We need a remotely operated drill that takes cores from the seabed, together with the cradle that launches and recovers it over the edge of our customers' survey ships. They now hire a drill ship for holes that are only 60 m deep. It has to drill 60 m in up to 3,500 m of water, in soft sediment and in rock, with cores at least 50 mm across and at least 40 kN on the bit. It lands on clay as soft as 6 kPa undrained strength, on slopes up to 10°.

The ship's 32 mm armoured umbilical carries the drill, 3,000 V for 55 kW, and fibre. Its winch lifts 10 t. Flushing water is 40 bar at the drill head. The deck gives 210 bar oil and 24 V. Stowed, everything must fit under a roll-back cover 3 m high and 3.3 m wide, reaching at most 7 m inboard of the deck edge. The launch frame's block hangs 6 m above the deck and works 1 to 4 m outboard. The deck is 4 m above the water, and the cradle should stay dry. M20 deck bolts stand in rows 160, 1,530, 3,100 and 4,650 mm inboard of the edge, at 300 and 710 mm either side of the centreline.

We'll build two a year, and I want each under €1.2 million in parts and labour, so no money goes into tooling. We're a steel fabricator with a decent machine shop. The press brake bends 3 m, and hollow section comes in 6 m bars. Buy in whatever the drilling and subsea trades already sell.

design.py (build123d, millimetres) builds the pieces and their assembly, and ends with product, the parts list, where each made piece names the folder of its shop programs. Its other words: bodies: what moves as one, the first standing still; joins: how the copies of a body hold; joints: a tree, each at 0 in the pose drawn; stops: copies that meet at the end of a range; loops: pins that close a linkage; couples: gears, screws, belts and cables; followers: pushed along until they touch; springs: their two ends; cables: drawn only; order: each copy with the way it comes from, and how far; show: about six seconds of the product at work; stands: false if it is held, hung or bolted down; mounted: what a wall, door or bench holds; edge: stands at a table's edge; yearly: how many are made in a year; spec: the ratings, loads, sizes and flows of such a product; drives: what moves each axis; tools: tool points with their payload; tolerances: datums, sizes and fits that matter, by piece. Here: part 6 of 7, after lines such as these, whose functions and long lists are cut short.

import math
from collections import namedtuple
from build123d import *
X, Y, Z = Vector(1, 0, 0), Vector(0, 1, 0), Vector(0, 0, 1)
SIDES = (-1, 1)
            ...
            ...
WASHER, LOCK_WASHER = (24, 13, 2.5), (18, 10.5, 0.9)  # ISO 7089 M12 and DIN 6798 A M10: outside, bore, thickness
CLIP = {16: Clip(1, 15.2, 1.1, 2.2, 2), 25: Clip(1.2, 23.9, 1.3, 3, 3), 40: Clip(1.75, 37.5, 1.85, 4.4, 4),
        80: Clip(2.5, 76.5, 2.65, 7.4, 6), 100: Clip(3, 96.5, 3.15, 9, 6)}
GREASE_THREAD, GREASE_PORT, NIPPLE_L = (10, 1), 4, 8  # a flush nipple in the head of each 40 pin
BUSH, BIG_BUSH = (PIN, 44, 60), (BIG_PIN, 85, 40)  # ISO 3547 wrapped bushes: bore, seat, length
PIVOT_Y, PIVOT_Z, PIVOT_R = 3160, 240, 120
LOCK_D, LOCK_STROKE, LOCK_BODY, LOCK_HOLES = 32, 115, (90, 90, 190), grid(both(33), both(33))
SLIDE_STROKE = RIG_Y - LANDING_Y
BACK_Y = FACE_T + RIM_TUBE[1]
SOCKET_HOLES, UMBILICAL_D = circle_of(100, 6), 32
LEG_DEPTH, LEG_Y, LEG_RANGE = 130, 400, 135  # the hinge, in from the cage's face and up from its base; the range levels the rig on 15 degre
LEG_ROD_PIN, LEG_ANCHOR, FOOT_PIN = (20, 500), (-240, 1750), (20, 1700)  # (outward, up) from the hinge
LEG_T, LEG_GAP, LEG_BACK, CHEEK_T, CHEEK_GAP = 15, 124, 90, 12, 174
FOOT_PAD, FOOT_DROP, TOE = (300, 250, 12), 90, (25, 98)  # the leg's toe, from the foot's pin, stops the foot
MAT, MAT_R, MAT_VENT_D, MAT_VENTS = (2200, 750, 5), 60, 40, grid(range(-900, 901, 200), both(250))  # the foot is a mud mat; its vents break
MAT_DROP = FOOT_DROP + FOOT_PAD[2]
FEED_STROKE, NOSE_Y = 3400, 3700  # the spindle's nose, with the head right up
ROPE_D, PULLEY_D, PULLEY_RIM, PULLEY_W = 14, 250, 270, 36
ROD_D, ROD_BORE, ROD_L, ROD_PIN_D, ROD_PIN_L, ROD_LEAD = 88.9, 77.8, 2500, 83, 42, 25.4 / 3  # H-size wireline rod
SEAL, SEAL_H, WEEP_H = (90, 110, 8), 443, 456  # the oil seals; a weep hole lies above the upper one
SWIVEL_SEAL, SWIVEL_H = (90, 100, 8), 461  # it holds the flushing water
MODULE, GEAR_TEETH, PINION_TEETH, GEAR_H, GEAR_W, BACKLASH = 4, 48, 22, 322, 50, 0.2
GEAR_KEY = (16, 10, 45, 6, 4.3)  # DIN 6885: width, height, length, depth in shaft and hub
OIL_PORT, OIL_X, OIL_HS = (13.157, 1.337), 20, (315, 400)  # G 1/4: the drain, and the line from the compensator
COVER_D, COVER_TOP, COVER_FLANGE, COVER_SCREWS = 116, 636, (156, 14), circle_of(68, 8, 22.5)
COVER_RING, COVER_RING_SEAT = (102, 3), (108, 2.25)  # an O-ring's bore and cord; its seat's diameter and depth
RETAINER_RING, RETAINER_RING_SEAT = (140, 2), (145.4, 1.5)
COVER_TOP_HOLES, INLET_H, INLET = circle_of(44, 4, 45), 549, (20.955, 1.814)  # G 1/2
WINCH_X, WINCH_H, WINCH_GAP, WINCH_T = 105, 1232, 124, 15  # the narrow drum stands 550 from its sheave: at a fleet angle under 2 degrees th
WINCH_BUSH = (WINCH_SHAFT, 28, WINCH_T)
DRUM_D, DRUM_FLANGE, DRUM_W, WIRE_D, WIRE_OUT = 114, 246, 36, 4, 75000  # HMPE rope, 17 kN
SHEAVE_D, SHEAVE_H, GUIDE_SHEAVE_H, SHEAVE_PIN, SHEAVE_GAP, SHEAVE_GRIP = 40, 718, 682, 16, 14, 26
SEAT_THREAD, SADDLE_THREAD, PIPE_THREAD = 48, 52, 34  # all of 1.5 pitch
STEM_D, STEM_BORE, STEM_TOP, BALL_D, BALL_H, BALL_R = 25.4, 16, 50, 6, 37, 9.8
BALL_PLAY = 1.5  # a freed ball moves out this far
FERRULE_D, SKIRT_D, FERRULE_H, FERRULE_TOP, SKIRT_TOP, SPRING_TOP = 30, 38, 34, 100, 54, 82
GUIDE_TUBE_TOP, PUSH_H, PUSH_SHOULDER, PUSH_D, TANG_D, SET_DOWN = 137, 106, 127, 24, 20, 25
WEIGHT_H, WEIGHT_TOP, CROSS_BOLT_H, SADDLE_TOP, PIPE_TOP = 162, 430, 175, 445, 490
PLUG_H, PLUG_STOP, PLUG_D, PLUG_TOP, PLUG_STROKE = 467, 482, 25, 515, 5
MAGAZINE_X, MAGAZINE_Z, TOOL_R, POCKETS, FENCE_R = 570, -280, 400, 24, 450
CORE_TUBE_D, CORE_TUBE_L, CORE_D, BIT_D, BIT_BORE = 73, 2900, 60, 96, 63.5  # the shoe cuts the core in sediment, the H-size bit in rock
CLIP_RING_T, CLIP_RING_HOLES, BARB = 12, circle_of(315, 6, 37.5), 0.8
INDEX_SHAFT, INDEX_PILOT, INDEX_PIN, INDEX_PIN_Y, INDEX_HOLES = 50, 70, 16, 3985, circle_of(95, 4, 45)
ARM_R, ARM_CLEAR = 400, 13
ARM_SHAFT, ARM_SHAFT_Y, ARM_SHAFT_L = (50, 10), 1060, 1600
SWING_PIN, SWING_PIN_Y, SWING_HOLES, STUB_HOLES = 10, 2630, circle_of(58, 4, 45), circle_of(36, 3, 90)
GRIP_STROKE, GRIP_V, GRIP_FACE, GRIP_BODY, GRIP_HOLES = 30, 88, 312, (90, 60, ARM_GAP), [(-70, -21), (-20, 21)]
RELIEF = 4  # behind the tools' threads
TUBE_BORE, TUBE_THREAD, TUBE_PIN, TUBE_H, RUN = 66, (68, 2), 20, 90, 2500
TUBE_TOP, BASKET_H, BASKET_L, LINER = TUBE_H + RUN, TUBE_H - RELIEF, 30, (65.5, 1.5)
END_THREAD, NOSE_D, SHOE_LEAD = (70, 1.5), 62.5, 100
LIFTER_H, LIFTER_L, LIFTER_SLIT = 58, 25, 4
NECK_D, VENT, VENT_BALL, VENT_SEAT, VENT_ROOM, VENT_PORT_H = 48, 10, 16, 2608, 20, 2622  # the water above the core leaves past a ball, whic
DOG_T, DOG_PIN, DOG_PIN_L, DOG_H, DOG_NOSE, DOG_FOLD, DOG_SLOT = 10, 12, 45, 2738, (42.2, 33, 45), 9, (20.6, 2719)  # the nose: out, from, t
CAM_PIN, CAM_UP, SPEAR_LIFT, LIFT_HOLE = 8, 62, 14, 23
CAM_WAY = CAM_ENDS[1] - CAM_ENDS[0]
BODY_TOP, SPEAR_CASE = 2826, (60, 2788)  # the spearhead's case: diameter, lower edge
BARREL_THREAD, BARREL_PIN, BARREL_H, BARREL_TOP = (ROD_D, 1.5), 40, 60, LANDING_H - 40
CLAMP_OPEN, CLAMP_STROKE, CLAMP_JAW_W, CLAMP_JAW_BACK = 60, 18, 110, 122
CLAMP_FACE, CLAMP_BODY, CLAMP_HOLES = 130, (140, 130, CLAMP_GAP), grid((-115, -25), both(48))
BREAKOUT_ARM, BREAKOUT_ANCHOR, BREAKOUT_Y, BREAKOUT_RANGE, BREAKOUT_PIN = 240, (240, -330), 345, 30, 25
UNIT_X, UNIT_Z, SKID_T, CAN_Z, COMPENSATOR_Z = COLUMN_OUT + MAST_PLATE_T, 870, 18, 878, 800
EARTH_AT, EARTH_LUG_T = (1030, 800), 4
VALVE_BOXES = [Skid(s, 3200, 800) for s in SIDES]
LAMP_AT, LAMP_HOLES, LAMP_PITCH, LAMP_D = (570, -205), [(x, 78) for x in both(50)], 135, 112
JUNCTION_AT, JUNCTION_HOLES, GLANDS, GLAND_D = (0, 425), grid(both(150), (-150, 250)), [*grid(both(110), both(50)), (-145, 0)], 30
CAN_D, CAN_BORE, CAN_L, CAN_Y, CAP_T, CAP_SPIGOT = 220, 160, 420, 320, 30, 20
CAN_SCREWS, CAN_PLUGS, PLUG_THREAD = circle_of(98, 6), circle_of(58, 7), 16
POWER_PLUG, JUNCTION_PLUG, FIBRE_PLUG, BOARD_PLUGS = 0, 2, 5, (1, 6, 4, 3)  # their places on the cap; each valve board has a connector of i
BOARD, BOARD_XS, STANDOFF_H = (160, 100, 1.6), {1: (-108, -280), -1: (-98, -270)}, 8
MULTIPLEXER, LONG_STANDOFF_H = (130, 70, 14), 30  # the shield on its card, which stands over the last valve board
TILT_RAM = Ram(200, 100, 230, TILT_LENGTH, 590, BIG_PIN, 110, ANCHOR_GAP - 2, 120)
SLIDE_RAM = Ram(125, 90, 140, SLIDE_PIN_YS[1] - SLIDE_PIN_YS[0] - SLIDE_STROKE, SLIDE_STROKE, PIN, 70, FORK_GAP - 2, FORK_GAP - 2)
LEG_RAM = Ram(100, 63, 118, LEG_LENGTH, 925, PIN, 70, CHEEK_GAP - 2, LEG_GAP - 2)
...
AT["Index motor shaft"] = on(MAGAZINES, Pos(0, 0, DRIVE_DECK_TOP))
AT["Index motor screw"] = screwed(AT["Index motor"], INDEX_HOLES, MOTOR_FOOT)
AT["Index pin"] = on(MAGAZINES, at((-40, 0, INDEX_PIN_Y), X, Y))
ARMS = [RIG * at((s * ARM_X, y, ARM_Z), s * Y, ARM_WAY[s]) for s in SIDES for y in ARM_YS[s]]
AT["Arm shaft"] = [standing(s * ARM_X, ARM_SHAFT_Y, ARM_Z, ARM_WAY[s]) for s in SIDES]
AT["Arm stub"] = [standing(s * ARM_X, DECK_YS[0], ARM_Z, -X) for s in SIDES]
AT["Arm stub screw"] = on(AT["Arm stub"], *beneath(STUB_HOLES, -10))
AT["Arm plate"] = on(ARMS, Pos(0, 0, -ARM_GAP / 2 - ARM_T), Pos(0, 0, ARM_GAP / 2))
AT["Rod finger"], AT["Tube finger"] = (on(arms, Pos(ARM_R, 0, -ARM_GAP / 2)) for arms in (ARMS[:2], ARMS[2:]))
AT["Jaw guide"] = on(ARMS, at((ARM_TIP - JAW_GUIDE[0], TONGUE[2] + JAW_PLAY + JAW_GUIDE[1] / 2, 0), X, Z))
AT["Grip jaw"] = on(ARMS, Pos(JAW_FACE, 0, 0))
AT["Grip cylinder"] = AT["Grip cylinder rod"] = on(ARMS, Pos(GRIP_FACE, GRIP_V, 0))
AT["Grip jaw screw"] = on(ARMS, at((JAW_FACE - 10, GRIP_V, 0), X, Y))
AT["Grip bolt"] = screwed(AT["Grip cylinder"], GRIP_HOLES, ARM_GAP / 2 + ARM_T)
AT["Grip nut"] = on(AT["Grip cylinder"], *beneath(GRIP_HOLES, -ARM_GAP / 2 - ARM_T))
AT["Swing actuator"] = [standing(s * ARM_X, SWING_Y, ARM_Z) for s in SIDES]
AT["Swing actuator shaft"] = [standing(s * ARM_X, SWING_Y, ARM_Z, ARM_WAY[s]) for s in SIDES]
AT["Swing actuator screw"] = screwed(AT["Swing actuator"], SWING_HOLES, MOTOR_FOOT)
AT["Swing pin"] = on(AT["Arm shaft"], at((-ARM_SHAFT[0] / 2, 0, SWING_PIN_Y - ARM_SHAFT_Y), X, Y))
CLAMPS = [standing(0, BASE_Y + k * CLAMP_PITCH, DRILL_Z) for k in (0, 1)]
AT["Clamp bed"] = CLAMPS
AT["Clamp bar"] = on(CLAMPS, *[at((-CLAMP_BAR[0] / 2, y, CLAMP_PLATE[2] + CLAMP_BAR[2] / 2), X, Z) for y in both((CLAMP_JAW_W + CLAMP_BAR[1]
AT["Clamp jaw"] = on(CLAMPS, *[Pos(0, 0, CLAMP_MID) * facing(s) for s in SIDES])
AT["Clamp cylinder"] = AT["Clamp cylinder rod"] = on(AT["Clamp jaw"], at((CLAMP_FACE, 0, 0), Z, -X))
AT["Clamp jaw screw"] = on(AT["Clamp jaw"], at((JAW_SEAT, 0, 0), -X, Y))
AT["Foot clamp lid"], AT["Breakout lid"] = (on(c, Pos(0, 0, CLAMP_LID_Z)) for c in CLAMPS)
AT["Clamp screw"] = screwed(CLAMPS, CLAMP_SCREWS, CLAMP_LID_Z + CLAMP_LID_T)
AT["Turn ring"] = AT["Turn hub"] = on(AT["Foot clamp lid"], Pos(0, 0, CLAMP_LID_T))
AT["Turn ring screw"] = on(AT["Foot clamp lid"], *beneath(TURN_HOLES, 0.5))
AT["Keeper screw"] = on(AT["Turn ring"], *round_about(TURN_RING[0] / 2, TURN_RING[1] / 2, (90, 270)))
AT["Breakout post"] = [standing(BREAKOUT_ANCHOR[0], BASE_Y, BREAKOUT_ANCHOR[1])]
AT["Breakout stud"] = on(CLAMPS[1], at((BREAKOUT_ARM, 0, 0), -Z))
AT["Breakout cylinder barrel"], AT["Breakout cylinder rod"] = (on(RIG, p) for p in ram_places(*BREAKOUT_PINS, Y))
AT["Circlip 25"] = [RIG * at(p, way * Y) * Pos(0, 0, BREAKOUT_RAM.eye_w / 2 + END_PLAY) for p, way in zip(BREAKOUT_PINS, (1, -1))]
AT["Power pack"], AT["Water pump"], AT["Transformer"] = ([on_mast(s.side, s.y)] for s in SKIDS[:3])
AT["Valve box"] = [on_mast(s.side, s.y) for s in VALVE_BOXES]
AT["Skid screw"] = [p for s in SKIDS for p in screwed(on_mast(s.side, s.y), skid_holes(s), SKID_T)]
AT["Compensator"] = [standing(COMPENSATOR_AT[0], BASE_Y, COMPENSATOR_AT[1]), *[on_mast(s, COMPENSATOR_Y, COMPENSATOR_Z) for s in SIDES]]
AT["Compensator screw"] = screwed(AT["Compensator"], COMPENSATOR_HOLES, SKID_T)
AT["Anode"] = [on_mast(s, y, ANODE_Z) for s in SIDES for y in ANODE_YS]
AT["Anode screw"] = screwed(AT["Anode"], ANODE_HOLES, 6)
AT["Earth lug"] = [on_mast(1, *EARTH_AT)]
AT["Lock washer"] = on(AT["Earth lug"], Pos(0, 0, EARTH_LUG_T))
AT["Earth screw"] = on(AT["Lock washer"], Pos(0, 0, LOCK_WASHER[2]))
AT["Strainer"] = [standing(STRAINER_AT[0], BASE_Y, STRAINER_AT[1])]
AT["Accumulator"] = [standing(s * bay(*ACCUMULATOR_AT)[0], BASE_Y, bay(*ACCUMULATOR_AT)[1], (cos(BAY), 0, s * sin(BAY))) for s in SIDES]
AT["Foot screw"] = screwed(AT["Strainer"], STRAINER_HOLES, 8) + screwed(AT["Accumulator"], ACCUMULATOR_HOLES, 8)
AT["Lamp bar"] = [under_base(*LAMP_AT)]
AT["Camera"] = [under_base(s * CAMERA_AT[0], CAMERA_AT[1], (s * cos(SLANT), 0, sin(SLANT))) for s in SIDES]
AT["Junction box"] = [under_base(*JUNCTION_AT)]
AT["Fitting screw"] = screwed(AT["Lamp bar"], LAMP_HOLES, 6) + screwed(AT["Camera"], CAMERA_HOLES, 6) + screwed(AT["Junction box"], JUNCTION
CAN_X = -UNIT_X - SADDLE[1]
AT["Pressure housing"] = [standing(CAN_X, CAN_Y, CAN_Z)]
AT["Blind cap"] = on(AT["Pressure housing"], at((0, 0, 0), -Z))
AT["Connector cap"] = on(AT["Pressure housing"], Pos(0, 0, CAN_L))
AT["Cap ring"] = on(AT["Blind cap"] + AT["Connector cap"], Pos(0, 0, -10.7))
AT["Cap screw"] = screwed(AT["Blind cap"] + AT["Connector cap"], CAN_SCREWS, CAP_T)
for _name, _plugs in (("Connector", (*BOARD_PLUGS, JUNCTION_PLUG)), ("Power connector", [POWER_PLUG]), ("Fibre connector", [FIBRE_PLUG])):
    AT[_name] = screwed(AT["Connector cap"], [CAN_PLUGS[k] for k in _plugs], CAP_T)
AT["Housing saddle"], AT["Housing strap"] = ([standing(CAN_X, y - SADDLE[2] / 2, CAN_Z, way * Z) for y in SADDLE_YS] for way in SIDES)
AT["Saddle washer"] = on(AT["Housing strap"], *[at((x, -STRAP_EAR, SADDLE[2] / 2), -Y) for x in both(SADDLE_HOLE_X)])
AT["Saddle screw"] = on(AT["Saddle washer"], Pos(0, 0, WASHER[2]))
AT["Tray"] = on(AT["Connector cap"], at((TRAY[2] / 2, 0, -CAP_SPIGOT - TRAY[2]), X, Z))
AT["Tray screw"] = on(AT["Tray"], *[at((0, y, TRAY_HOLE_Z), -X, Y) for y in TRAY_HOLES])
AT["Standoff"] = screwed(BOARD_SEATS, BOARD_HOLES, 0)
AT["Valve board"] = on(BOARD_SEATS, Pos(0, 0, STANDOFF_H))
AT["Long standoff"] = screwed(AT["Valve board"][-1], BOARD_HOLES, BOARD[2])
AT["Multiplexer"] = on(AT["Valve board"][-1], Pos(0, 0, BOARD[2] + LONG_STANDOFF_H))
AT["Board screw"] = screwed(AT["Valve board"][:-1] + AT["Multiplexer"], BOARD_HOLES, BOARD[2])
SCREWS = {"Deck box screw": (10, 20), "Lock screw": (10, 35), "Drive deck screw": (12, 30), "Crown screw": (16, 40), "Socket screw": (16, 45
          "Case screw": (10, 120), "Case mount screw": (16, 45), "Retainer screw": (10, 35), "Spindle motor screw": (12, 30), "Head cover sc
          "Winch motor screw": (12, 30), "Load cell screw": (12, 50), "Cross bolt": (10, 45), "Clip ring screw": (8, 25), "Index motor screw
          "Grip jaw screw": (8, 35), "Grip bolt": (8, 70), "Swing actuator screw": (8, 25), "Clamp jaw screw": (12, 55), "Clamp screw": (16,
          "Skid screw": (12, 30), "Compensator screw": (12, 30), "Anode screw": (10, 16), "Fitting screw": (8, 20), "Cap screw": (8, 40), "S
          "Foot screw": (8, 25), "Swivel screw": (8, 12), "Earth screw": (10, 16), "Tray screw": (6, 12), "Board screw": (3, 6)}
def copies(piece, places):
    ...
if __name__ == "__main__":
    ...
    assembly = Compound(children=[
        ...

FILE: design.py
        *copies(make_cap_screw(*SCREWS["Compensator screw"]), AT["Compensator screw"]),  # Compensator screw
        *copies(make_anode(), AT["Anode"]),  # Anode
        *copies(make_cap_screw(*SCREWS["Anode screw"]), AT["Anode screw"]),  # Anode screw
        *copies(make_earth_lug(), AT["Earth lug"]),  # Earth lug
        *copies(make_washer(LOCK_WASHER), AT["Lock washer"]),  # Lock washer
        *copies(make_cap_screw(*SCREWS["Earth screw"]), AT["Earth screw"]),  # Earth screw
        *copies(make_lamp_bar(), AT["Lamp bar"]),  # Lamp bar
        *copies(make_camera(), AT["Camera"]),  # Camera
        *copies(make_junction_box(), AT["Junction box"]),  # Junction box
        *copies(make_strainer(), AT["Strainer"]),  # Strainer
        *copies(make_accumulator(), AT["Accumulator"]),  # Accumulator
        *copies(make_cap_screw(*SCREWS["Foot screw"]), AT["Foot screw"]),  # Foot screw
        *copies(make_cap_screw(*SCREWS["Fitting screw"]), AT["Fitting screw"]),  # Fitting screw
        *copies(make_pressure_housing(), AT["Pressure housing"]),  # Pressure housing
        *copies(make_blind_cap(), AT["Blind cap"]),  # Blind cap
        *copies(make_connector_cap(), AT["Connector cap"]),  # Connector cap
        *copies(make_o_ring(*CAP_RING), AT["Cap ring"]),  # Cap ring
        *copies(make_cap_screw(*SCREWS["Cap screw"]), AT["Cap screw"]),  # Cap screw
        *copies(make_connector(), AT["Connector"]),  # Connector
        *copies(make_connector(), AT["Power connector"]),  # Power connector
        *copies(make_connector(), AT["Fibre connector"]),  # Fibre connector
        *copies(make_housing_saddle(), AT["Housing saddle"]),  # Housing saddle
        *copies(make_housing_strap(), AT["Housing strap"]),  # Housing strap
        *copies(make_washer(WASHER), AT["Saddle washer"]),  # Saddle washer
        *copies(make_cap_screw(*SCREWS["Saddle screw"]), AT["Saddle screw"]),  # Saddle screw
        *copies(make_tray(), AT["Tray"]),  # Tray
        *copies(make_cap_screw(*SCREWS["Tray screw"]), AT["Tray screw"]),  # Tray screw
        *copies(make_standoff(), AT["Standoff"]),  # Standoff
        *copies(make_valve_board(), AT["Valve board"]),  # Valve board
        *copies(make_standoff(LONG_STANDOFF_H), AT["Long standoff"]),  # Long standoff
        *copies(make_multiplexer(), AT["Multiplexer"]),  # Multiplexer
        *copies(make_cap_screw(*SCREWS["Board screw"]), AT["Board screw"]),  # Board screw
    ])


# ================================================================ pieces
ORANGE, BARE, BLACK, GREY = "#ee7420 paint", "stainless steel", "black paint", "dark grey paint"
S355, A4, ALLOY = "structural steel S355", "stainless steel 316", "alloy steel 42CrMo4"
PIECES = {}


def made(material, finish, names):
    for name in names.split(", "):
        PIECES[name] = {"folder": name.lower().replace(" ", "_"), "material": material, "finish": finish}


def bought(name, what, grams, finish=BARE, material=A4, **more):
    PIECES[name] = {"bought": what, "grams": grams, "material": material, "finish": finish, **more}


def standard(name, what):
    PIECES[name] = {"bought": what, "material": A4, "finish": BARE}


def unit(fixed, moving, what, grams, finish=GREY, **more):
    bought(fixed, what, grams[0], finish, "steel")
    bought(moving, what, grams[1], "chrome", "hard-chromed steel", **more)


def cylinder(name, ram, grams, extras):
    unit(f"{name} cylinder barrel", f"{name} cylinder rod", f"hydraulic cylinder {ram.bore}/{ram.rod} x {ram.stroke:g}, 210 bar, bushed eyes, {extras}", grams, ORANGE)


def thread(male, d, pitch, start, end, axis=Z):
    return {"male": male, "d": d, "pitch": pitch, "from": list(axis * start), "to": list(axis * end)}


made(S355, ORANGE, "Sleeper, Side beam, Inner beam, Anchor bridge, Base nose, Pivot lug, Anchor lug, Fender, Step, Step leg, Stand top")
made(S355, ORANGE, "Beam face, Beam back, Beam floor, Beam side, Beam top, Haunch, Beam cover, Cover seat, Post cheek, Post outer, Post inner, Post lid, Post pin, Post eye, Ear, Block, Block lid")
made(S355, ORANGE, "Chord, Strut, Diagonal, End post, End post cap, Hinge block, Crank, Lift lug, Truss foot, Truss pad, Girder, Outrigger, Bed rib, Anchor rib, Bed plate, Rear bed plate")
made(S355, ORANGE, "Diaphragm, Anchor block, Trough, Guide flange, Guide rib, Sled, Sled beam, Ram lug, Horn")
made(S355, ORANGE, "Base face, Centre plate, Base back, Rim side, Rim slant, Rim top, Main web, Cross web, Short web, Top lug, Member, Ring side, Ring top, Ring slant, Upper bridge, Lower bridge, Left lattice, Right lattice, Corner rail, Fence deck, Deck tab")
made(S355, ORANGE, "Drive deck, Top flange, Crown base, Crown beam, Crown tube, Crown plate, Leg cheek, Leg plate, Leg web, Leg hub, Foot, Foot pad, Foot rib, Foot lug")
made(S355, ORANGE, "Mast column, Rear column, Left mast plate, Right mast plate, Barrel stay, Foot cheek, Top cheek, Crosshead cheek, Crosshead wing, Rope lug, Carriage, Carriage web, Shear bar, Journal seat, Breakout post")
made(S355, GREY, "Pulley, Lower case, Upper case, Spine, End disc, Rod stop, Barrel stop, Tube seat, Rod divider, Tube divider, Clamp bed, Clamp bar, Foot clamp lid, Breakout lid, Turn hub, Breakout stud")
made(A4, BARE, "Tread plate, Sled rail, Mast rail, Rear rail, Carriage stop, Sheave pin, Pin spacer, Umbilical socket, Retainer, Head cover")
made(A4, BARE, "Winch bed, Motor cheek, Bush cheek, Sheave lug, Rope keeper, Gallows, Drum, Guide tube, Guide key, Weight rod, Saddle, Connecting pipe, Seal plug")
made(A4, BARE, "Journal, Drive hub, Arm shaft, Arm plate, Rod finger, Tube finger, Jaw guide")
made(ALLOY, "nickel", "Pivot pin, Anchor pin, Crank pin, Spindle, Clamp jaw")
made(A4, BARE, "Fork pin, Feed pin, Cheek pin, Leg pin")
made("stainless steel 420", BARE, "Ball seat, Ferrule, Push rod, Grip jaw, Cutting shoe, Lifter case, Latch dog, Spearhead, Landing ring")
made(A4, BARE, "Core tube, Latch body")
made(ALLOY, "steel", "Barrel tube, Locking coupling")
made("PC", "clear", "Liner")
made("case-hardening steel 16MnCr5", "ground steel", "Spindle gear, Pinion")
made("HDPE", "#5c5a58 plastic", "Bed strip, Guide strip")
made("acetal (POM)", "black plastic", "Housing saddle, Housing strap")
made("PP", "white plastic", "Rod clip ring, Tube clip ring")
made("phosphor bronze", "bronze", "Shoe, Sheave, Journal bush, Arm stub, Turn ring, Tube cap")
made("titanium grade 2", "titanium", "Pressure housing, Blind cap, Connector cap")
made("aluminium 5052-H32", "aluminium", "Tray")
made("stainless steel 304", BARE, "Latch spring, Plug spring, Dog spring")
made("FR4", "green plastic", "Valve board")
PIECES["Ball seat"]["threads"] = [thread(True, SEAT_THREAD, 1.5, 10, 17)]
PIECES["Guide tube"]["threads"] = [thread(False, SEAT_THREAD, 1.5, 7, 19)]
PIECES["Weight rod"]["threads"] = [thread(False, SADDLE_THREAD, 1.5, WEIGHT_TOP - 28, WEIGHT_TOP)]
PIECES["Saddle"]["threads"] = [thread(True, SADDLE_THREAD, 1.5, WEIGHT_TOP - 26, WEIGHT_TOP - 3), thread(True, PIPE_THREAD, 1.5, SADDLE_TOP + 3, SADDLE_TOP + 17)]
PIECES["Connecting pipe"]["threads"] = [thread(False, PIPE_THREAD, 1.5, SADDLE_TOP, SADDLE_TOP + 18)]
PIECES["Core tube"]["threads"] = [thread(True, *END_THREAD, TUBE_H, TUBE_H + TUBE_PIN), thread(False, *TUBE_THREAD, TUBE_TOP, TUBE_TOP - TUBE_PIN - RELIEF)]
PIECES["Barrel tube"]["threads"] = [thread(True, *BARREL_THREAD, h, h + s * (BARREL_PIN + RELIEF)) for h, s in ((BARREL_H, 1), (BARREL_TOP, -1))]
PIECES["Cutting shoe"]["threads"] = PIECES["Lifter case"]["threads"] = [thread(False, *END_THREAD, TUBE_H, TUBE_H + TUBE_PIN)]
PIECES["Tube cap"]["threads"] = [thread(True, *TUBE_THREAD, TUBE_TOP - TUBE_PIN, TUBE_TOP - RELIEF)]
PIECES["Locking coupling"]["threads"] = [thread(False, *BARREL_THREAD, BARREL_TOP - BARREL_PIN, BARREL_TOP - RELIEF)]

for _name, (_d, _length) in SCREWS.items():
    standard(_name, f"ISO4762 M{_d}x{_length}")
for _name, _what in {"Beam cover bolt": "ISO10642 M6x20", "Tread screw": "ISO7380 M8x12", "Strip screw": "ISO10642 M8x25", "Turn ring screw": "ISO10642 M8x35", "Rope nut": "ISO4032 M20", "Grip nut": "ISO4032 M8",
                     "Saddle washer": "ISO7089 M12", "Vent ball": f"BALL {VENT_BALL}", "Dog pin": f"ISO2338 {DOG_PIN}x{DOG_PIN_L}", "Cam pin": f"ISO2338 {CAM_PIN}x{SPEAR_CASE[0]}",
                     "Case dowel": "ISO2338 10x30", "Index pin": f"ISO2338 {INDEX_PIN}x80", "Swing pin": f"ISO2338 {SWING_PIN}x{ARM_SHAFT[0]}", "Latch ball": f"BALL {BALL_D}"}.items():
    standard(_name, _what)
PIECES["Beam cover bolt"]["finish"] = ORANGE
PIECES["Dog pin"]["material"] = "stainless steel 420"  # hardened
PIECES["Vent ball"]["rattles"] = True  # it lies free in its chamber, and its weight seats it
for _d, _grams in {16: 0.7, 25: 2, 40: 6, 80: 29, 100: 53}.items():
    bought(f"Circlip {_d}", f"stainless circlip DIN 471 {_d} x {CLIP[_d].t}", _grams, material="stainless spring steel 301", flexible=CLIP[_d].t < 3)
for _name, _size, _grams in (("Bush 80", BIG_BUSH, 200), ("Bush 40", BUSH, 120), ("Winch bush", WINCH_BUSH, 15)):
    bought(_name, "wrapped composite bush {} x {} x {}, bronze-backed".format(*_size), _grams, "bronze", "bronze with PTFE lining")
for _name, _size in {"Plug ring": (24.7, 2), "Cap ring": CAP_RING, "Cover ring": COVER_RING, "Retainer ring": RETAINER_RING}.items():
    PIECES[_name] = {"bought": "ORING {}x{}".format(*_size), "material": "rubber NBR", "finish": "black rubber"}
bought("Lock washer", "serrated lock washer DIN 6798 A M10, stainless", 1)
bought("Grease nipple", "flush grease nipple M10 x 1, stainless", 4, threads=[thread(True, *GREASE_THREAD, 0, -NIPPLE_L)])
bought("Limiter", f"headed compression limiter M8 x {CLIP_RING_T}, stainless", 11)
bought("Top seal", "flat sealing ring 12 x 28 x 1.5, NBR", 1, "black rubber", "rubber NBR")
bought("Spindle seal", "rotary shaft seal {} x {} x {}, NBR".format(*SEAL), 50, "black rubber", "rubber NBR")
bought("Swivel seal", "rotary U-cup seal {} x {} x {}, NBR, 100 bar".format(*SWIVEL_SEAL), 14, "black rubber", "rubber NBR")
bought("Gear key", "parallel key DIN6885 A {} x {} x {}, steel C45".format(*GEAR_KEY), 52, "steel", "steel C45")
for _outer, _inner, _what, _grams in (("Taper bearing cup", "Taper bearing cone", "taper roller bearing 32018, 90 x 140 x 32", (560, 1150)),
                                      ("Lower pinion bearing outer", "Lower pinion bearing inner", "ball bearing 6206, 30 x 62 x 16", (100, 100)),
                                      ("Upper pinion bearing outer", "Upper pinion bearing inner", "ball bearing 6010, 50 x 80 x 16", (130, 130))):
    for _name, _g in zip((_outer, _inner), _grams):
        bought(_name, _what, _g, "ground steel", "bearing steel 100Cr6")
for _name, _h, _grams in (("Standoff", STANDOFF_H, 1.7), ("Long standoff", LONG_STANDOFF_H, 6.6)):
    bought(_name, f"male-female hexagon standoff M3 x {_h} + 5, brass", _grams, "brass", "brass", threads=[thread(True, 3, 0.5, 0, -5), thread(False, 3, 0.5, _h, _h - 6)])

cylinder("Tilt", TILT_RAM, (125000, 115000), "clevis end, counterbalance valve and linear encoder")
cylinder("Slide", SLIDE_RAM, (108000, 202000), "counterbalance valve, 100 bar relief valve on the piston side and linear encoder")
cylinder("Leg", LEG_RAM, (38000, 35000), "subsea, pilot-operated check valve and linear encoder")
cylinder("Feed", FEED_RAM, (51000, 49000), "subsea, load-holding valve, pressure sensor and linear encoder")
cylinder("Breakout", BREAKOUT_RAM, (1800, 1800), "subsea, linear encoder")

unit("Suction cylinder barrel", "Suction cylinder rod", f"seawater suction cylinder {SUCTION_RAM.bore}/{SUCTION_RAM.rod} x {SUCTION_RAM.stroke:g}, stainless", (36000, 22000), BARE)
unit("Lock cylinder", "Lock bolt", f"hydraulic locking cylinder 50/{LOCK_D} x {LOCK_STROKE}, 210 bar, with linear encoder", (3000, 1400), ORANGE)
unit("Grip cylinder", "Grip cylinder rod", f"hydraulic block cylinder 20/14 x {GRIP_STROKE}, 210 bar, subsea, with linear encoder", (1500, 110), BARE, threads=[thread(False, 8, 1.25, 10, -10, X)])
unit("Clamp cylinder", "Clamp cylinder rod", f"hydraulic block cylinder 63/40 x {CLAMP_STROKE}, 210 bar, subsea, with linear encoder", (12400, 900),
     threads=[thread(False, 12, 1.75, CLAMP_FACE - CLAMP_JAW_BACK, CLAMP_FACE - CLAMP_JAW_BACK - 30, X)])
unit("Spindle motor", "Spindle motor shaft", "orbital hydraulic motor 200 cm3, 500 N m, 375 rpm, with encoder", (9200, 800), BLACK)
unit("Winch motor", "Winch motor shaft", "orbital hydraulic motor 125 cm3, 300 N m, with 400 N m spring brake and encoder", (5000, 900), BLACK)
unit("Index motor", "Index motor shaft", "hydraulic planetary gear motor 1000 N m, with 1500 N m spring brake and absolute encoder", (36000, 2700), BLACK)
unit("Swing actuator", "Swing actuator shaft", "hydraulic rotary actuator 300 N m, 90 deg, with load-holding valve and absolute encoder", (10500, 900), BLACK)
bought("Rope stud", f"swaged stud terminal M20 for {ROPE_D} mm wire rope", 500, threads=[thread(True, 20, 2.5, -45, 45)])
bought("Water elbow", "hose elbow G 1/2, stainless", 220, threads=[thread(True, *INLET, 0, -14)])
bought("Oil elbow", "hose elbow G 1/4, stainless", 70, threads=[thread(True, *OIL_PORT, 0, -12)])
bought("Drain plug", "screw plug G 1/4 with captive seal, stainless", 20, threads=[thread(True, *OIL_PORT, 0, -12)])
bought("Load cell", "subsea tension load cell 20 kN with fork", 420, threads=[thread(False, 12, 1.75, 0, -22)])
for _name, _ways in {"Connector": "21 pins of 5 A", "Power connector": "4 pins of 25 A", "Fibre connector": "one single-mode fibre"}.items():
    bought(_name, f"subsea bulkhead connector M16, {_ways}, keyed, with plug", 180, "black rubber", threads=[thread(True, PLUG_THREAD, 2, 0, -18)])
bought("Multiplexer", "fibre-optic multiplexer card for video and RS-485, 24 V 10 W, with switched outputs for lamps and cameras", 220, "green plastic", "FR4")
bought("Bend limiter", "polyurethane bend stiffener for a 32 mm umbilical", 900, "yellow plastic", "TPU")
bought("Drill rod", f"H-size wireline drill rod {ROD_D} x {ROD_BORE} x {ROD_L}", 28500, "blackened steel", "steel")
bought("Core bit", f"H-size screw-on impregnated diamond bit {BIT_D} x {BIT_BORE}", 1400, "blackened steel", "steel", threads=[thread(False, *BARREL_THREAD, BARREL_H + BARREL_PIN, BARREL_H)])
bought("Core catcher", f"basket core catcher for a {CORE_D} mm core, stainless", 95, material="stainless spring steel 301")
bought("Core lifter", f"H-size split core lifter for a {BIT_BORE} mm core, stainless", 60, material="stainless spring steel 301")
bought("Thrust washer", "composite thrust washer 30 x 48 x 2, bronze-backed", 18, "bronze", "bronze with PTFE lining")
bought("Power pack", "subsea hydraulic power pack, oil-filled motor 3000 V 55 kW with 210 bar pump", 390000, BLACK, "steel")
bought("Water pump", "seawater flushing pump 100 l/min 40 bar with hydraulic motor and changeover valve", 130000, "#7a1f1f paint", "steel")
bought("Transformer", "oil-filled transformer with fuses and rectifier, 3000 V to 24 V 40 A", 150000, GREY, "steel")
bought("Valve box", "oil-filled valve box, 8 proportional valves 24 V 1.2 A with pilot-operated check and reducing valves", 110000, "anodised aluminium", "aluminium 6061-T6")
bought("Compensator", "spring-loaded oil compensator 7 l with level sensor", 24000, BARE)
bought("Earth lug", "tinned copper cable lug 16 mm2, M10", 40, "tin", "copper")
bought("Anode", "zinc hull anode 5 kg, bolt-on", 5200, "zinc", "zinc")
bought("Strainer", "seawater intake strainer 150 l/min with sediment bowl", 11000, "#d9692a paint")
bought("Accumulator", "twin diaphragm accumulator 2 x 1 l, 210 bar, with safety block and gauge", 17000, "#8a7f84 paint", "steel")
bought("Lamp bar", "subsea LED lamp bar, three lamps 24 V 60 W, oil-filled", 5500, "anodised aluminium", "aluminium 6061-T6")
bought("Camera", "subsea camera 24 V 6 W in a guard", 3500, "titanium", "titanium grade 2")
bought("Junction box", "oil-filled junction box with depth and tilt sensors", 14000, BLACK, "aluminium 6061-T6")
bought("Deck valve box", "deck valve box, 3 proportional valves 24 V 1.2 A with pilot-operated check valves, 210 bar", 26000, "light grey paint", "steel")
for _name, _grams, _finish in (("Deck control box", 15000, "light grey paint"), ("Stop button", 120, "red plastic")):
    bought(_name, "deck control box 24 V 10 A with emergency stop button and contactor", _grams, _finish, "steel")


# ================================================================ bodies
def each(names):
    return [f"{name}-{k + 1}" for name in names.split(", ") for k in range(len(AT[name]))]


def some(name, *numbers):
    return [f"{name}-{k}" for k in numbers]


def part(names, k, count):
    """The k-th of count equal shares of each piece's copies."""
    return [c for name in names.split(", ") for i, c in enumerate(each(name)) if i * count // len(AT[name]) == k]


def shoes(k):
    return part("Shoe, Shoe screw", k, 3)


def rope_ends(*ks):
    return [c for k in ks for c in part("Rope lug, Rope stud, Rope nut", k, 4)]


HANDS, LEG_NAMES = ("left", "right"), ("left leg", "right leg", "lower leg")
OUTER_BARREL = "Core bit, Barrel tube, Landing ring, Locking coupling"
INNER_TUBE = "Cutting shoe, Core catcher, Lifter case, Core tube, Liner, Tube cap, Vent ball, Thrust washer, Swivel screw, Latch body, Latch dog, Dog spring, Dog pin, Spearhead, Cam pin"
TUBE_BODIES = {"latch body": ["Latch body-1", "Dog pin-1"], "spearhead": ["Spearhead-1", "Cam pin-1"], "dog 1": ["Latch dog-1"], "dog 2": ["Latch dog-2", "Dog spring-1"]}
BODIES = {
    "base": [],
    "cradle": each("Beam face, Beam back, Beam floor, Beam side, Beam top, Diaphragm, Anchor block, Haunch, Beam cover, Cover seat, Beam cover bolt, Tread plate, Tread screw, Post cheek, Post outer, Post inner, Post lid, Post pin, Post eye, Ear, "
                   "Block, Block lid, Chord, Strut, Diagonal, End post, End post cap, Hinge block, Crank, Bush 80, Lift lug, Truss foot, Truss pad, Girder, Outrigger, Bed rib, Anchor rib, Bed plate, "
                   "Rear bed plate, Trough, Bed strip, Guide strip, Guide flange, Guide rib, Strip screw, Sled rail, Slide cylinder barrel") + some("Ram lug", 1, 2) + ["Fork pin-1", "Circlip 40-1"],
    "sled": each("Sled, Horn, Sled beam, Lock cylinder, Lock screw, Slide cylinder rod") + some("Ram lug", 3, 4) + shoes(0) + ["Fork pin-2", "Circlip 40-2"],
    "lock bolt": each("Lock bolt"),
    "rig": each("Base face, Centre plate, Base back, Rim side, Rim slant, Rim top, Main web, Cross web, Short web, Top lug, Member, Ring side, Ring top, Ring slant, Upper bridge, Lower bridge, Left lattice, Right lattice, Corner rail, Fence deck, Deck tab, Drive deck, "
                "Drive deck screw, Top flange, Crown base, Crown beam, Crown tube, Crown plate, Crown screw, Umbilical socket, Socket screw, Bend limiter, Leg cheek, Cheek pin, Mast column, Rear column, Mast rail, "
                "Rear rail, Carriage stop, Left mast plate, Right mast plate, Barrel stay, Foot cheek, Top cheek, Feed cylinder barrel, Journal seat, Journal bush, Index motor, Index motor screw, Arm stub, "
                "Arm stub screw, Swing actuator, Swing actuator screw, Foot clamp lid, Turn ring, Turn ring screw, Keeper screw, Breakout post, Power pack, Water pump, Transformer, Valve box, Skid screw, "
                "Compensator, Compensator screw, Earth lug, Lock washer, Earth screw, Anode, Anode screw, Strainer, Accumulator, Foot screw, Lamp bar, Camera, Junction box, Fitting screw, Pressure housing, Blind cap, Connector cap, Cap ring, Cap screw, Connector, "
                "Power connector, Fibre connector, Housing saddle, Housing strap, Saddle washer, Saddle screw, Tray, Tray screw, Standoff, Valve board, Long standoff, Multiplexer, Board screw")
    + some("Fork pin", 3, 6) + some("Circlip 40", 3, 6, 7, *range(9, 15)) + ["Feed pin-1", "Pin spacer-1", "Circlip 25-1"] + rope_ends(0, 3) + part("Clamp bed, Clamp bar, Clamp cylinder, Clamp screw", 0, 2),
    "crosshead": each("Crosshead cheek, Crosshead wing, Feed cylinder rod") + shoes(2) + some("Fork pin", 4, 5) + some("Circlip 40", 4, 5, 8) + ["Feed pin-2", "Pin spacer-2"],
    "head": each("Carriage, Carriage web, Shear bar, Lower case, Upper case, Taper bearing cup, Spindle seal, Swivel seal, Retainer ring, Drain plug, Oil elbow, Lower pinion bearing outer, Upper pinion bearing outer, Case screw, Case dowel, Case mount screw, Retainer, Retainer screw, "
                 "Spindle motor, Spindle motor screw, Head cover, Cover ring, Head cover screw, Top seal, Water elbow, Winch bed, Winch bed screw, Motor cheek, Bush cheek, Winch bush, Gallows, Winch motor, Winch motor screw, "
                 "Sheave lug, Rope keeper, Load cell, Load cell screw, Sheave pin, Circlip 16") + shoes(1) + rope_ends(1, 2),
    "spindle": each("Spindle, Spindle gear, Gear key, Circlip 100, Taper bearing cone"),
    "pinion": each("Pinion, Lower pinion bearing inner, Upper pinion bearing inner, Spindle motor shaft"),
    "drum": each("Drum, Winch motor shaft"),
    "guide sheave": some("Sheave", 1),
    "weighing sheave": some("Sheave", 2),
    "catcher": each("Weight rod, Push rod, Cross bolt, Saddle, Connecting pipe, Plug spring, Plug ring"),
    "plug": each("Seal plug"),
    "latch": each("Guide tube, Guide key, Ball seat, Latch spring"),
    "ferrule": each("Ferrule"),

    "breakout clamp": each("Turn hub, Breakout lid, Breakout stud") + part("Clamp bed, Clamp bar, Clamp cylinder, Clamp screw", 1, 2) + ["Circlip 25-2"],
    "breakout barrel": each("Breakout cylinder barrel"),
    "breakout rod": each("Breakout cylinder rod"),
    "suction barrel": each("Suction cylinder barrel"),
    "suction rod": each("Suction cylinder rod"),
    **TUBE_BODIES,
}
for k, hand in enumerate(HANDS):
    BODIES[f"{hand} tilt barrel"] = some("Tilt cylinder barrel", k + 1)
    BODIES[f"{hand} tilt rod"] = part("Tilt cylinder rod, Crank pin", k, 2) + some("Circlip 80", k + 5)
    BODIES[f"{hand} magazine"] = (part("Spine, Journal, Drive hub, End disc, Limiter, Clip ring screw, Index motor shaft, Index pin", k, 2)
                                  + [c for c in each((f"Rod stop, Barrel stop, Rod divider, Rod clip ring, {OUTER_BARREL}, Drill rod", f"Tube seat, Tube divider, Tube clip ring, {INNER_TUBE}")[k]) if c not in sum(TUBE_BODIES.values(), [])])
    BODIES[f"{hand} arm"] = part("Arm shaft, Arm plate, Jaw guide, Grip cylinder, Grip bolt, Grip nut, Swing actuator shaft, Swing pin", k, 2) + each(("Rod finger", "Tube finger")[k])
for k, leg in enumerate(LEG_NAMES):
    BODIES[leg] = part("Leg plate, Leg web, Leg hub, Leg pin", k, 3) + some("Bush 40", 5 + 2 * k, 6 + 2 * k) + some("Circlip 40", 15 + 2 * k, 16 + 2 * k)
    BODIES[f"{leg} foot"] = part("Foot, Foot pad, Foot rib, Foot lug", k, 3)
    BODIES[f"{leg} barrel"], BODIES[f"{leg} rod"] = some("Leg cylinder barrel", k + 1), some("Leg cylinder rod", k + 1)
for k, ball in enumerate(each("Latch ball")):
    BODIES[f"ball {k + 1}"] = [ball]
for k, lifter in enumerate(each("Core lifter")):
    BODIES[f"lifter {k + 1}"] = [lifter]
for k in range(4):
    BODIES[f"pulley {k + 1}"] = some("Pulley", k + 1) + some("Bush 40", k + 1)
    BODIES[f"grip jaw {k + 1}"] = part("Grip jaw, Grip cylinder rod, Grip jaw screw", k, 4)
    BODIES[f"clamp jaw {k + 1}"] = part("Clamp jaw, Clamp cylinder rod, Clamp jaw screw", k, 4)
for _copies in BODIES.values():  # a pin's nipple has the number of its circlip
    _copies += [c.replace("Circlip 40", "Grease nipple") for c in _copies if c.startswith("Circlip 40")]


# ================================================================ joins
# Welds are MAG, or TIG on stainless: butt welds where two lengths meet end to end, fillets elsewhere.
def join(kind, first, second):
    """Deals the longer list of copies out evenly along the shorter."""
    a, b = (each(v) if isinstance(v, str) else v for v in (first, second))
    count = max(len(a), len(b))
    return [[a[k * len(a) // count], b[k * len(b) // count], kind] for k in range(count)]


def weld(first, *others):
    return [pair for other in others for pair in join("weld", first, other)]


def weld_all(first, second):
    return [pair for copy in each(first) for pair in weld([copy], second)]


def member(sx, k):
    return some("Member", k + (4 if sx > 0 else 0))


LOW_CHORDS, TOP_CHORDS, FRONT_GIRDERS, REAR_GIRDERS = some("Chord", 1, 3), some("Chord", 2, 4), some("Girder", 1, 2), some("Girder", 3, 4)
JOINS = [
    *weld_all("Sleeper", "Side beam"), *weld(["Sleeper-1"], "Pivot lug"), *weld(["Sleeper-2"], "Anchor lug"), *weld("Side beam", "Base nose"),
    *weld_all("Inner beam", some("Sleeper", 1, 2)), *weld("Inner beam", "Pivot lug"), *weld("Anchor bridge", "Inner beam", "Side beam", "Anchor lug"),
    *weld(["Side beam-2"], "Fender", "Step", "Stand top"), *weld("Step", "Step leg"),
    *weld_all("Beam face, Beam back", "Beam floor, Beam side, Beam top, Haunch"), *weld("Beam floor", "Beam side", "Post cheek", "Post outer", "Post inner"), *weld("Beam top", "Haunch", "Block"),
    *weld_all("Beam floor, Beam top, Beam back", "Diaphragm"), *weld("Anchor block", "Beam back", "Anchor rib"), *weld("Cover seat", "Diaphragm"),
    *weld("Beam face", some("Post cheek", 1, 3)), *weld("Post cheek", "Post outer", "Post inner", "Post lid", some("Post pin", 1, 2)), *weld("Post eye", ["Post cheek-3"]),
    *weld("Ear", "Beam side", "Post outer"), *weld("Block", "Block lid", ["Post pin-3"]), *weld("Beam back", "Chord", FRONT_GIRDERS, "Bed plate"),
    *weld(LOW_CHORDS, "Strut", "Diagonal", "Hinge block", "Truss foot", "Outrigger", "Guide rib"), *weld(TOP_CHORDS, "Strut", "Diagonal", "End post", "Lift lug", "Guide rib"),
    *weld("End post", "End post cap", "Hinge block"), *weld("Crank", "End post", "Hinge block"), *weld("Truss foot", "Truss pad"),
    *weld(FRONT_GIRDERS, REAR_GIRDERS, "Outrigger", some("Trough", 1, 2, 4, 5), "Guide rib", "Anchor rib"), *weld(REAR_GIRDERS, "Sled rail", some("Trough", 2, 3, 5, 6), ["Bed rib-7"]),
    *[p for rib in each("Bed rib")[:6] for p in weld([rib], FRONT_GIRDERS)], *weld("Bed plate", "Anchor rib", some("Bed rib", 1, 2, 3)),
    *weld("Rear bed plate", some("Bed rib", 5, 6)), *weld("Guide flange", "Guide rib"), *weld("Anchor rib", some("Ram lug", 1, 2)), *weld("Sled", "Horn", "Sled beam", some("Ram lug", 3, 4)),
    *weld("Base face", "Centre plate"), *weld_all("Base face, Base back", "Rim side, Rim slant, Rim top"), *weld("Base face", "Main web", "Cross web", "Short web"), *weld("Base back", "Main web"),
    *weld("Rim side", "Rim slant"), *weld(some("Rim top", 1, 2, 1, 2), "Rim slant"), *weld(["Rim top-2"], "Top lug"),
    *weld("Base back", "Member", "Leg cheek", "Mast column", "Left mast plate", "Right mast plate", "Foot cheek", "Journal seat", "Breakout post", ["Clamp bed-1"]),
    *[p for i, copy in enumerate(each("Ring side")) for k in (2, 3) for p in weld([copy], member(SIDES[i % 2], k))],
    *[p for copy, (_, sz) in zip(each("Ring top"), RING_TOPS) for sx in SIDES for p in weld([copy], member(sx, 4 if sz > 0 else 1))],
    *[p for copy, (_, sx, sz) in zip(each("Ring slant"), RING_SLANTS) for k in ((3, 4) if sz > 0 else (1, 2)) for p in weld([copy], member(sx, k))],
    *weld("Upper bridge", some("Member", 3, 4, 7, 8), some("Leg cheek", 1, 2, 3, 4)), *weld("Lower bridge", some("Member", 1, 5), some("Leg cheek", 5, 6), some("Fence deck", 3, 4)),
    *weld("Fence deck", some("Ring side", 1, 2, 3, 4), some("Ring slant", 1, 2, 3, 4), some("Mast column", 1, 2, 1, 2)),
    *weld("Left lattice, Right lattice", some("Member", 2, 3, 6, 7)), *weld("Corner rail", some("Rim slant", 2, 4), some("Ring slant", 6, 10, 8, 12), "Left lattice, Right lattice", "Top flange"),
    *weld("Deck tab", ["Ring side-5", "Ring top-3", "Ring side-6", "Ring top-3"]), *weld("Top flange", "Member", "Mast column", "Rear column"),
    *weld("Mast column", "Mast rail", "Left mast plate, Right mast plate"), *weld("Rear column", "Rear rail", "Left mast plate, Right mast plate"),
    *weld_all("Left mast plate, Right mast plate", some("Ring top", 1, 2, 4) + each("Barrel stay")),
    *weld("Mast rail", "Carriage stop"), *weld("Crown base", "Crown tube", "Top cheek", "Crown beam"), *weld("Crown beam", "Top cheek"), *weld("Crown plate", "Crown tube"),
    *weld(["Rope lug-1"], "Foot cheek"), *weld("Carriage", some("Rope lug", 2, 3), "Carriage web", "Shear bar"), *weld_all("Carriage web", some("Rope lug", 2, 3)),
    *weld(["Rope lug-4"], "Top cheek"), *weld("Crosshead cheek", "Crosshead wing"),
    *weld("Leg plate", "Leg web", "Leg hub"), *weld("Foot pad", "Foot", "Foot rib", "Foot lug"), *weld("Foot", "Foot rib"), *weld("Winch bed", "Motor cheek, Bush cheek, Sheave lug, Rope keeper, Gallows"), *weld("Guide tube", "Guide key"),
    *weld("Spine", "Journal", "Drive hub", "End disc", "Rod divider, Tube divider", "Rod stop, Tube seat"), *weld(["Spine-1"], "Barrel stop"), *weld("Arm plate", "Arm shaft", "Rod finger, Tube finger", "Jaw guide"),
    *weld("Clamp bed", "Clamp bar"), *weld(["Clamp bed-2"], "Turn hub", "Breakout stud"),
    *join("press", "Bush 80", each("Hinge block") + some("Crank", 1, 1, 2, 2)), *join("press", "Bush 40", each("Pulley") + some("Leg hub", 1, 1, 2, 2, 3, 3)),
    *join("press", "Winch bush", "Bush cheek"), *join("press", "Journal bush", "Journal seat"), *join("press", "Bend limiter", "Umbilical socket"),
    *join("press", "Taper bearing cup", "Lower case, Upper case"), *join("press", "Taper bearing cone", "Spindle"), *join("press", "Spindle seal", "Retainer, Upper case"),
    *join("press", "Lower pinion bearing inner, Upper pinion bearing inner", "Pinion"),
    *join("press", "Lower pinion bearing outer, Upper pinion bearing outer", "Lower case, Upper case"),  # a transition fit, with the pinion between the two shoulders
    *join("press", "Case dowel", "Lower case"), *join("press", "Index pin", "Drive hub"), *join("press", "Swing pin", "Arm shaft"),
    *join("press", "Dog pin", "Latch body"), *join("press", "Cam pin", "Spearhead"),
    *join("glue", "Top seal", "Head cover"), *join("snap", "Circlip 100", "Spindle"),
    *join("press", "Cap ring", "Blind cap, Connector cap"),  # the O-rings are stretched into their grooves
    *[[tool, f"{ring}-{1 if 0 < k <= POCKETS / 2 else 2}", "snap"] for ring, tools in (("Rod clip ring", "Barrel tube, Drill rod"), ("Tube clip ring", "Core tube")) for k, tool in enumerate(each(tools))],
]


# ================================================================ joints
def place_of(copy):
    name, k = copy.rsplit("-", 1)
    return AT[name][int(k) - 1]


def spot(place, *point):
    """A point of a copy or a place, in the product's frame."""
    place = place_of(place) if isinstance(place, str) else place
    return list((place * Pos(*point)).position)


def aim(place, axis=Z):
    """A direction of a copy or a place, in the product's frame."""
    place = place_of(place) if isinstance(place, str) else place
    return [round(v, 14) + 0 for v in (Location(-place.position) * place * Pos(axis)).position]


JOINTS, STOPS, LOOPS, DRIVES = [], [], [], []

def hinge(name, parent, body, place, limits=None, axis=Z, **more):
    JOINTS.append({"name": name, "type": "hinge", "on": parent, "moves": body, "at": spot(place), "axis": aim(place, axis), **({"range": limits} if limits else {}), **more})


def slide(name, parent, body, place, axis, stroke, stop=None, **more):
    JOINTS.append({"name": name, "type": "slide", "on": parent, "moves": body, "at": spot(place), "axis": aim(place, axis), "range": [0, stroke], **more})
    if stop:
        STOPS.extend({"joint": name, "at": end, "between": stop} for end in (0, stroke))


def drive(joint, by, rated, peak, speed, brake=True):
    DRIVES.append({"joint": joint, "by": by, "rated": rated, "peak": peak, "speed": speed, "brake": brake})


def halves(name, k=1):
    return [f"{name} cylinder barrel-{k}", f"{name} cylinder rod-{k}"]


def pushed(name, parent, body, ends, stroke):
    """A cylinder that swings on its foot pin, and whose rod is pinned to the body."""
    hinge(f"{name} barrel", parent, f"{name} barrel", ends[0])
    slide(f"{name} rod", f"{name} barrel", f"{name} rod", ends[1], X, stroke, ends)
    LOOPS.append({"between": [f"{name} rod", body], "at": spot(ends[1]), "axis": aim(ends[1])})


LIFT_OFF = 3000
FOOT_SWING = math.floor(10 * math.degrees(math.asin(FOOT_DROP / math.hypot(*TOE)) - math.atan2(*TOE))) / 10
FOOT_HEEL = math.floor(10 * math.degrees(math.asin((FOOT_PIN[0] + MAT_DROP - LEG_BACK) / (MAT[0] / 2)))) / 10  # the mat's inner end meets the leg's back
LAUNCHED = {"slide": SLIDE_STROKE, "tilt": 90, "lock": LOCK_STROKE, "lift-off": LIFT_OFF}
PARKED = {f"{hand} arm": -ARM_CLEAR for hand in HANDS}
hinge("tilt", "base", "cradle", Pos(0, PIVOT_Y, PIVOT_Z), [0, 90], X, after={"slide": SLIDE_STROKE})
drive("tilt", halves("Tilt"), 300000, 350000, 1.5)
slide("slide", "cradle", "sled", "Sled-1", -Y, SLIDE_STROKE, halves("Slide"))
drive("slide", halves("Slide"), 100000, 118000, 100)  # it pulls outboard at 210 bar; pushing, its relief valve holds it to the same force
slide("lock", "sled", "lock bolt", "Lock bolt-1", Z, LOCK_STROKE, each("Lock cylinder, Lock bolt"))
drive("lock", each("Lock cylinder, Lock bolt"), 20000, 24000, 50)
slide("lift-off", "sled", "rig", RIG, Z, LIFT_OFF, lifts_off=True, comes_out=True, after={"lock": LOCK_STROKE})  # the ship's winch lowers the rig on its umbilical, to 3500 m
for k, leg in enumerate(LEG_NAMES):
    hinge(leg, "rig", leg, LEGS[k], [0, LEG_RANGE], -Z, after=LAUNCHED)
    drive(leg, halves("Leg", k + 1), 38000, 70000, 4)
    pushed(leg, "rig", leg, halves("Leg", k + 1), LEG_RAM.stroke)
    hinge(f"{leg} foot", leg, f"{leg} foot", LEGS[k] * Pos(*FOOT_PIN), [-FOOT_HEEL, FOOT_SWING], after={**LAUNCHED, leg: LEG_RANGE}, holds_by="load")
slide("feed", "rig", "head", HEAD, -Z, FEED_STROKE, after=PARKED)
STOPS.append({"joint": "feed", "at": FEED_STROKE, "between": ["Shoe-5", "Carriage stop-1"]})
drive("feed", halves("Feed"), 50000, 55000, 200)  # the cylinder pushes the crosshead, and the ropes halve its force; the relief valve sets the peak
slide("crosshead", "rig", "crosshead", "Feed cylinder rod-1", X, FEED_RAM.stroke, halves("Feed"))
pushed("suction", "rig", "crosshead", halves("Suction"), SUCTION_RAM.stroke)
hinge("spindle", "head", "spindle", HEAD)
hinge("pinion", "head", "pinion", PINION_AT)
drive("spindle", each("Spindle motor, Spindle motor shaft"), 1000, 1200, 900, brake=False)
hinge("drum", "head", "drum", "Drum-1")
drive("drum", each("Winch motor, Winch motor shaft"), 300, 325, 640)  # 5 kN and 40 m/min on the lowest layer
hinge("guide sheave", "head", "guide sheave", "Sheave-1")
hinge("weighing sheave", "head", "weighing sheave", "Sheave-2")
slide("wireline", "head", "catcher", CATCHER, -Z, WIRE_OUT, comes_out=True)
slide("plug", "catcher", "plug", CATCHER, -Z, PLUG_STROKE)
slide("set-down", "catcher", "latch", CATCHER, Z, SET_DOWN, holds_by="load")
slide("ferrule", "latch", "ferrule", CATCHER, -Z, FERRULE_H - 17)  # it also turns by one tooth at the end of each stroke
for k, ball in enumerate(each("Latch ball")):
    slide(f"ball {k + 1}", "latch", f"ball {k + 1}", ball, Z, BALL_PLAY, holds_by="load")
for k, lifter in enumerate(each("Core lifter")):
    slide(f"lifter {k + 1}", "right magazine", f"lifter {k + 1}", lifter, Z, TUBE_H - LIFTER_H - LIFTER_L, holds_by="load")
hinge("swivel", "right magazine", "latch body", TUBES[0])
slide("spearhead", "latch body", "spearhead", TUBES[0], Z, SPEAR_LIFT, holds_by="load")
STOPS += [{"joint": "spearhead", "at": end, "between": [copy, "Latch body-1"]} for end, copy in ((0, "Spearhead-1"), (SPEAR_LIFT, "Cam pin-1"))]
for n in (1, 2):
    dog = f"Latch dog-{n}"
    hinge(f"dog {n}", "latch body", f"dog {n}", dog)
    LOOPS.append({"between": [f"dog {n}", "spearhead"], "type": "slot", "at": spot(dog, 0, CAM_UP, 0), "axis": aim(dog), "along": aim(dog, CAM_WAY.normalized())})
hinge("breakout", "rig", "breakout clamp", CLAMPS[1], [0, BREAKOUT_RANGE], -Z)
drive("breakout", halves("Breakout"), 3000, 3400, 10)
pushed("breakout", "rig", "breakout clamp", halves("Breakout"), BREAKOUT_RAM.stroke)
for k, hand in enumerate(HANDS):
    pushed(f"{hand} tilt", "base", "cradle", halves("Tilt", k + 1), TILT_RAM.stroke)
    hinge(f"{hand} magazine", "rig", f"{hand} magazine", MAGAZINES[k])
    drive(f"{hand} magazine", part("Index motor, Index motor shaft", k, 2), 1000, 1200, 12)
    hinge(f"{hand} arm", "rig", f"{hand} arm", ARMS[2 * k], [-ARM_CLEAR, round(ARM_SWING - ARM_CLEAR, 2)])
    drive(f"{hand} arm", part("Swing actuator, Swing actuator shaft", k, 2), 300, 360, 20)
for k in range(4):
    n = k + 1
    hinge(f"pulley {n}", "crosshead" if n in (2, 3) else "rig", f"pulley {n}", f"Pulley-{n}")
    for kind, parent, stroke, force, speed in (("Grip", f"{HANDS[k // 2]} arm", GRIP_STROKE, 3000, 15), ("Clamp", ("rig", "breakout clamp")[k // 2], CLAMP_STROKE, 60000, 10)):
        jaw, by = f"{kind.lower()} jaw {n}", [f"{kind} cylinder-{n}", f"{kind} cylinder rod-{n}"]
        slide(jaw, parent, jaw, by[1], X, stroke, by)
        drive(jaw, by, force, round(1.08 * force), speed)


# The feed pulleys and the sheaves are idlers: they run free under their ropes.
COUPLES = [{"follows": "pinion", "drive": "spindle", "ratio": -GEAR_TEETH / PINION_TEETH, "between": ["Pinion-1", "Spindle gear-1"]},
           {"follows": "crosshead", "drive": "feed", "ratio": 0.5, "cable": True},
           {"follows": "wireline", "drive": "drum", "ratio": math.pi * (DRUM_D + WIRE_D) / 360, "cable": True}]  # the ratio grows from layer to layer


# Supply rails
#   3000 V, 14 A: ship's contactor, which the stop button opens > umbilical > transformer's terminal box > power pack motor, 55 kW
#   24 V, 40 A: transformer > power connector, two pins a pole > four valve boards, 8 coils of 1.2 A each; and > multiplexer
#     each board > a connector of its own > valve box, two boards a box: 8 pins for coils, 2 for their 24 V, 4 for loops of 4 to 20 mA, 2 for the sensors' supply, 2 for RS-485
#     multiplexer > the fifth connector > junction box > lamps, cameras, depth and tilt sensors
#   data: the umbilical's fibre > transformer's terminal box > fibre connector > multiplexer > RS-485 to each board
#   earth: the umbilical's earth core > transformer's terminal box > earth lug on the mast, and through the welded cage to every case
#   210 bar, 140 l/min: power pack > both valve boxes > water pump and every motor and cylinder of the rig; the grippers get 130 bar from a reducing valve
#   deck, 24 V, 10 A and 210 bar from the ship: control box with the stop button > deck valve box > tilt, slide and lock cylinders; the slide pushes with 100 bar at most
# Each motor and cylinder gets one wrapped bundle from its valve box: two hoses, and the lead of its encoder. Brakes and load-holding valves
# open on the pressure of these hoses, and shut when it goes. The two jaws of a clamp, and the two grippers of an arm, share a valve.
# Linear encoders, the feed's pressure sensor and the load cell, whose lead runs in the winch's bundle, take 15 of the boards' 16 inputs of 4 to 20 mA;
# the rotary encoders share the boards' RS-485 line, and the data go up the umbilical on fibre.
CABLES = []
STEEL, RUBBER = "stainless steel", "black rubber"
BUNDLE, THIN, LEAD, HOSE, PIPE = 22, 14, 12, 28, 12  # diameters
BOX_X, BOX_Z, BOX_END = UNIT_X + 230, UNIT_Z - 125, VALVE_BOXES[0].y - 345  # a valve box's lid, its lower face, and its end toward the base


def run(body, frame, *corners):
    return [(body, Vector(spot(frame, *corner))) for corner in corners]


def lay(d, finish, *runs):
    """Straight from corner to corner, with bends of four diameters; between two bodies it hangs free."""
    through = []
    for corners in runs:
        for (body, a), (_, b), k in zip(corners, corners[1:], range(len(corners))):
            way, room = (b - a).normalized(), min(4 * d, (b - a).length / 2.1)
            ends = (a + way * (room if k else 0), b - way * (room if k < len(corners) - 2 else 0))
            through += [[body, [round(v, 1) for v in p], [round(v, 3) + 0 for v in way]] for p in ends]
    CABLES.append({"d": d, "finish": finish, "through": through})


def rope(d, finish, *points):
    """Points are (body, frame, place, direction)."""
    CABLES.append({"d": d, "finish": finish, "through": [[body, spot(frame, *p), aim(frame, way)] for body, frame, p, way in points]})


def round_pulley(body, k, start, turn):
    """Half a turn, from the pulley's side that faces start."""
    (y, z), r = PULLEY_AT[k], PULLEY_D / 2
    centre = Vector(0, y, z)
    return [(body, RIG, centre + start * r, turn), (body, RIG, centre + turn * r, -start), (body, RIG, centre - start * r, -turn)]


def in_rig(*corners, side=1): return run("rig", RIG, *[(side * x, y, z) for x, y, z in corners])
def in_can(*corners): return run("rig", "Connector cap-1", *corners)
def from_plug(k, y, *corners): return in_rig(PLUGS[k], (PLUGS[k][0], y, PLUGS[k][2]), *corners)
def on_deck(*corners, body="base"): return run(body, Pos(), *corners)
def from_box(x, y, z, *corners, side): return in_rig((x, y, BOX_Z), (x, y, z), *corners, side=side)


TIP, SHEAVE_R = (0, 0, 115), SHEAVE_D / 2
# The feed ropes are compacted steel wire, and break at 170 kN; the nuts of their studs tension them.
rope(ROPE_D, "steel", ("rig", "Rope stud-1", TIP, Z), *round_pulley("crosshead", 1, Z, Y), *round_pulley("rig", 0, Z, -Y), ("head", "Rope stud-2", TIP, -Z))
rope(ROPE_D, "steel", ("head", "Rope stud-3", TIP, Z), *round_pulley("rig", 3, -Z, Y), *round_pulley("crosshead", 2, -Z, -Y), ("rig", "Rope stud-4", TIP, -Z))
DRUM_R, SPAN = (DRUM_D + WIRE_D) / 2, (WINCH_X - GUIDE_SHEAVE_X, WINCH_H - GUIDE_SHEAVE_H)
FALL = math.degrees(math.atan2(SPAN[1], SPAN[0]) - math.asin((DRUM_R - SHEAVE_R) / math.hypot(*SPAN)))  # of the rope from the drum to the guide sheave
DOWN = -Vector(cos(FALL), 0, sin(FALL))
rope(WIRE_D, "grey plastic", ("drum", HEAD, (WINCH_X + DRUM_R * sin(FALL), 0, WINCH_H - DRUM_R * cos(FALL)), DOWN),
     *[("head", HEAD, (x, 0, h), way) for x, h, way in ((GUIDE_SHEAVE_X + SHEAVE_R * sin(FALL), GUIDE_SHEAVE_H - SHEAVE_R * cos(FALL), DOWN), (GUIDE_SHEAVE_X, GUIDE_SHEAVE_H - SHEAVE_R, -X),
                                                        (SHEAVE_D, GUIDE_SHEAVE_H, Z), (SHEAVE_D, SHEAVE_H, Z), (SHEAVE_R, SHEAVE_H + SHEAVE_R, -X), (0, SHEAVE_H, -Z), (0, COVER_TOP, -Z))],
     ("catcher", CATCHER, (0, 0, PLUG_TOP), -Z), ("catcher", CATCHER, (0, 0, WEIGHT_TOP + 8), -Z))

# power and data
PLUG_Y = CAN_Y + CAN_L + CAP_T + 66
PLUGS = [(CAN_X + x, PLUG_Y, CAN_Z - z) for x, z in CAN_PLUGS]
GLAND_AT = [(x, BACK_Y, z) for x, z in turned_about(JUNCTION_AT, 0, GLANDS)]
lay(UMBILICAL_D, "yellow plastic", in_rig((0, 5900, 0), (0, 5110, 0), (400, 4900, 0), (560, 4720, 400), (560, 4720, 770), (560, 4560, 770), (680, 4380, 830), (680, 700, 830), (564, 700, 830)))
lay(BUNDLE, "yellow plastic", in_rig((420, 870, 870), (420, 1160, 870)))
lay(8, "green plastic", in_rig((UNIT_X + 6, EARTH_AT[0] - 45, EARTH_AT[1]), (UNIT_X + 6, 955, EARTH_AT[1]), (350, 930, EARTH_AT[1]), (350, 870, EARTH_AT[1])))
for d, plug, rise, drop in ((THIN, POWER_PLUG, 930, 780), (8, FIBRE_PLUG, 890, 740)):  # from the transformer
    lay(d, RUBBER, from_plug(plug, rise, (PLUGS[plug][0], rise, 1070), (435, drop, 1070), (435, drop, 1005)))
for plug, z in zip(BOARD_PLUGS[2:], (900, 860)):  # to the left valve box
    lay(LEAD, RUBBER, from_plug(plug, 920, (-600, 1020, z), (-600, 2950, z), (-BOX_X, 2950, z)))
for plug, x, y, z in zip(BOARD_PLUGS[:2], (600, 620), (2740, 2715), (940, 960)):  # to the right one
    lay(LEAD, RUBBER, from_plug(plug, 980, (-600, 1100, z), (-600, y, z), (-540, y, 1070), (540, y, 1070), (x, y + 60, z), (x, 2950, z), (BOX_X, 2950, z)))
lay(LEAD, RUBBER, from_plug(JUNCTION_PLUG, 920, (-360, 920, 620), (-110, 820, 620), (-110, 400, 475), (-110, 250, 475), GLAND_AT[1]))
lay(LEAD, RUBBER, in_rig(GLAND_AT[3], (110, 240, 475), (110, 240, 240), (400, 240, 240), (400, 240, LAMP_AT[1]), (400, BACK_Y, LAMP_AT[1])))
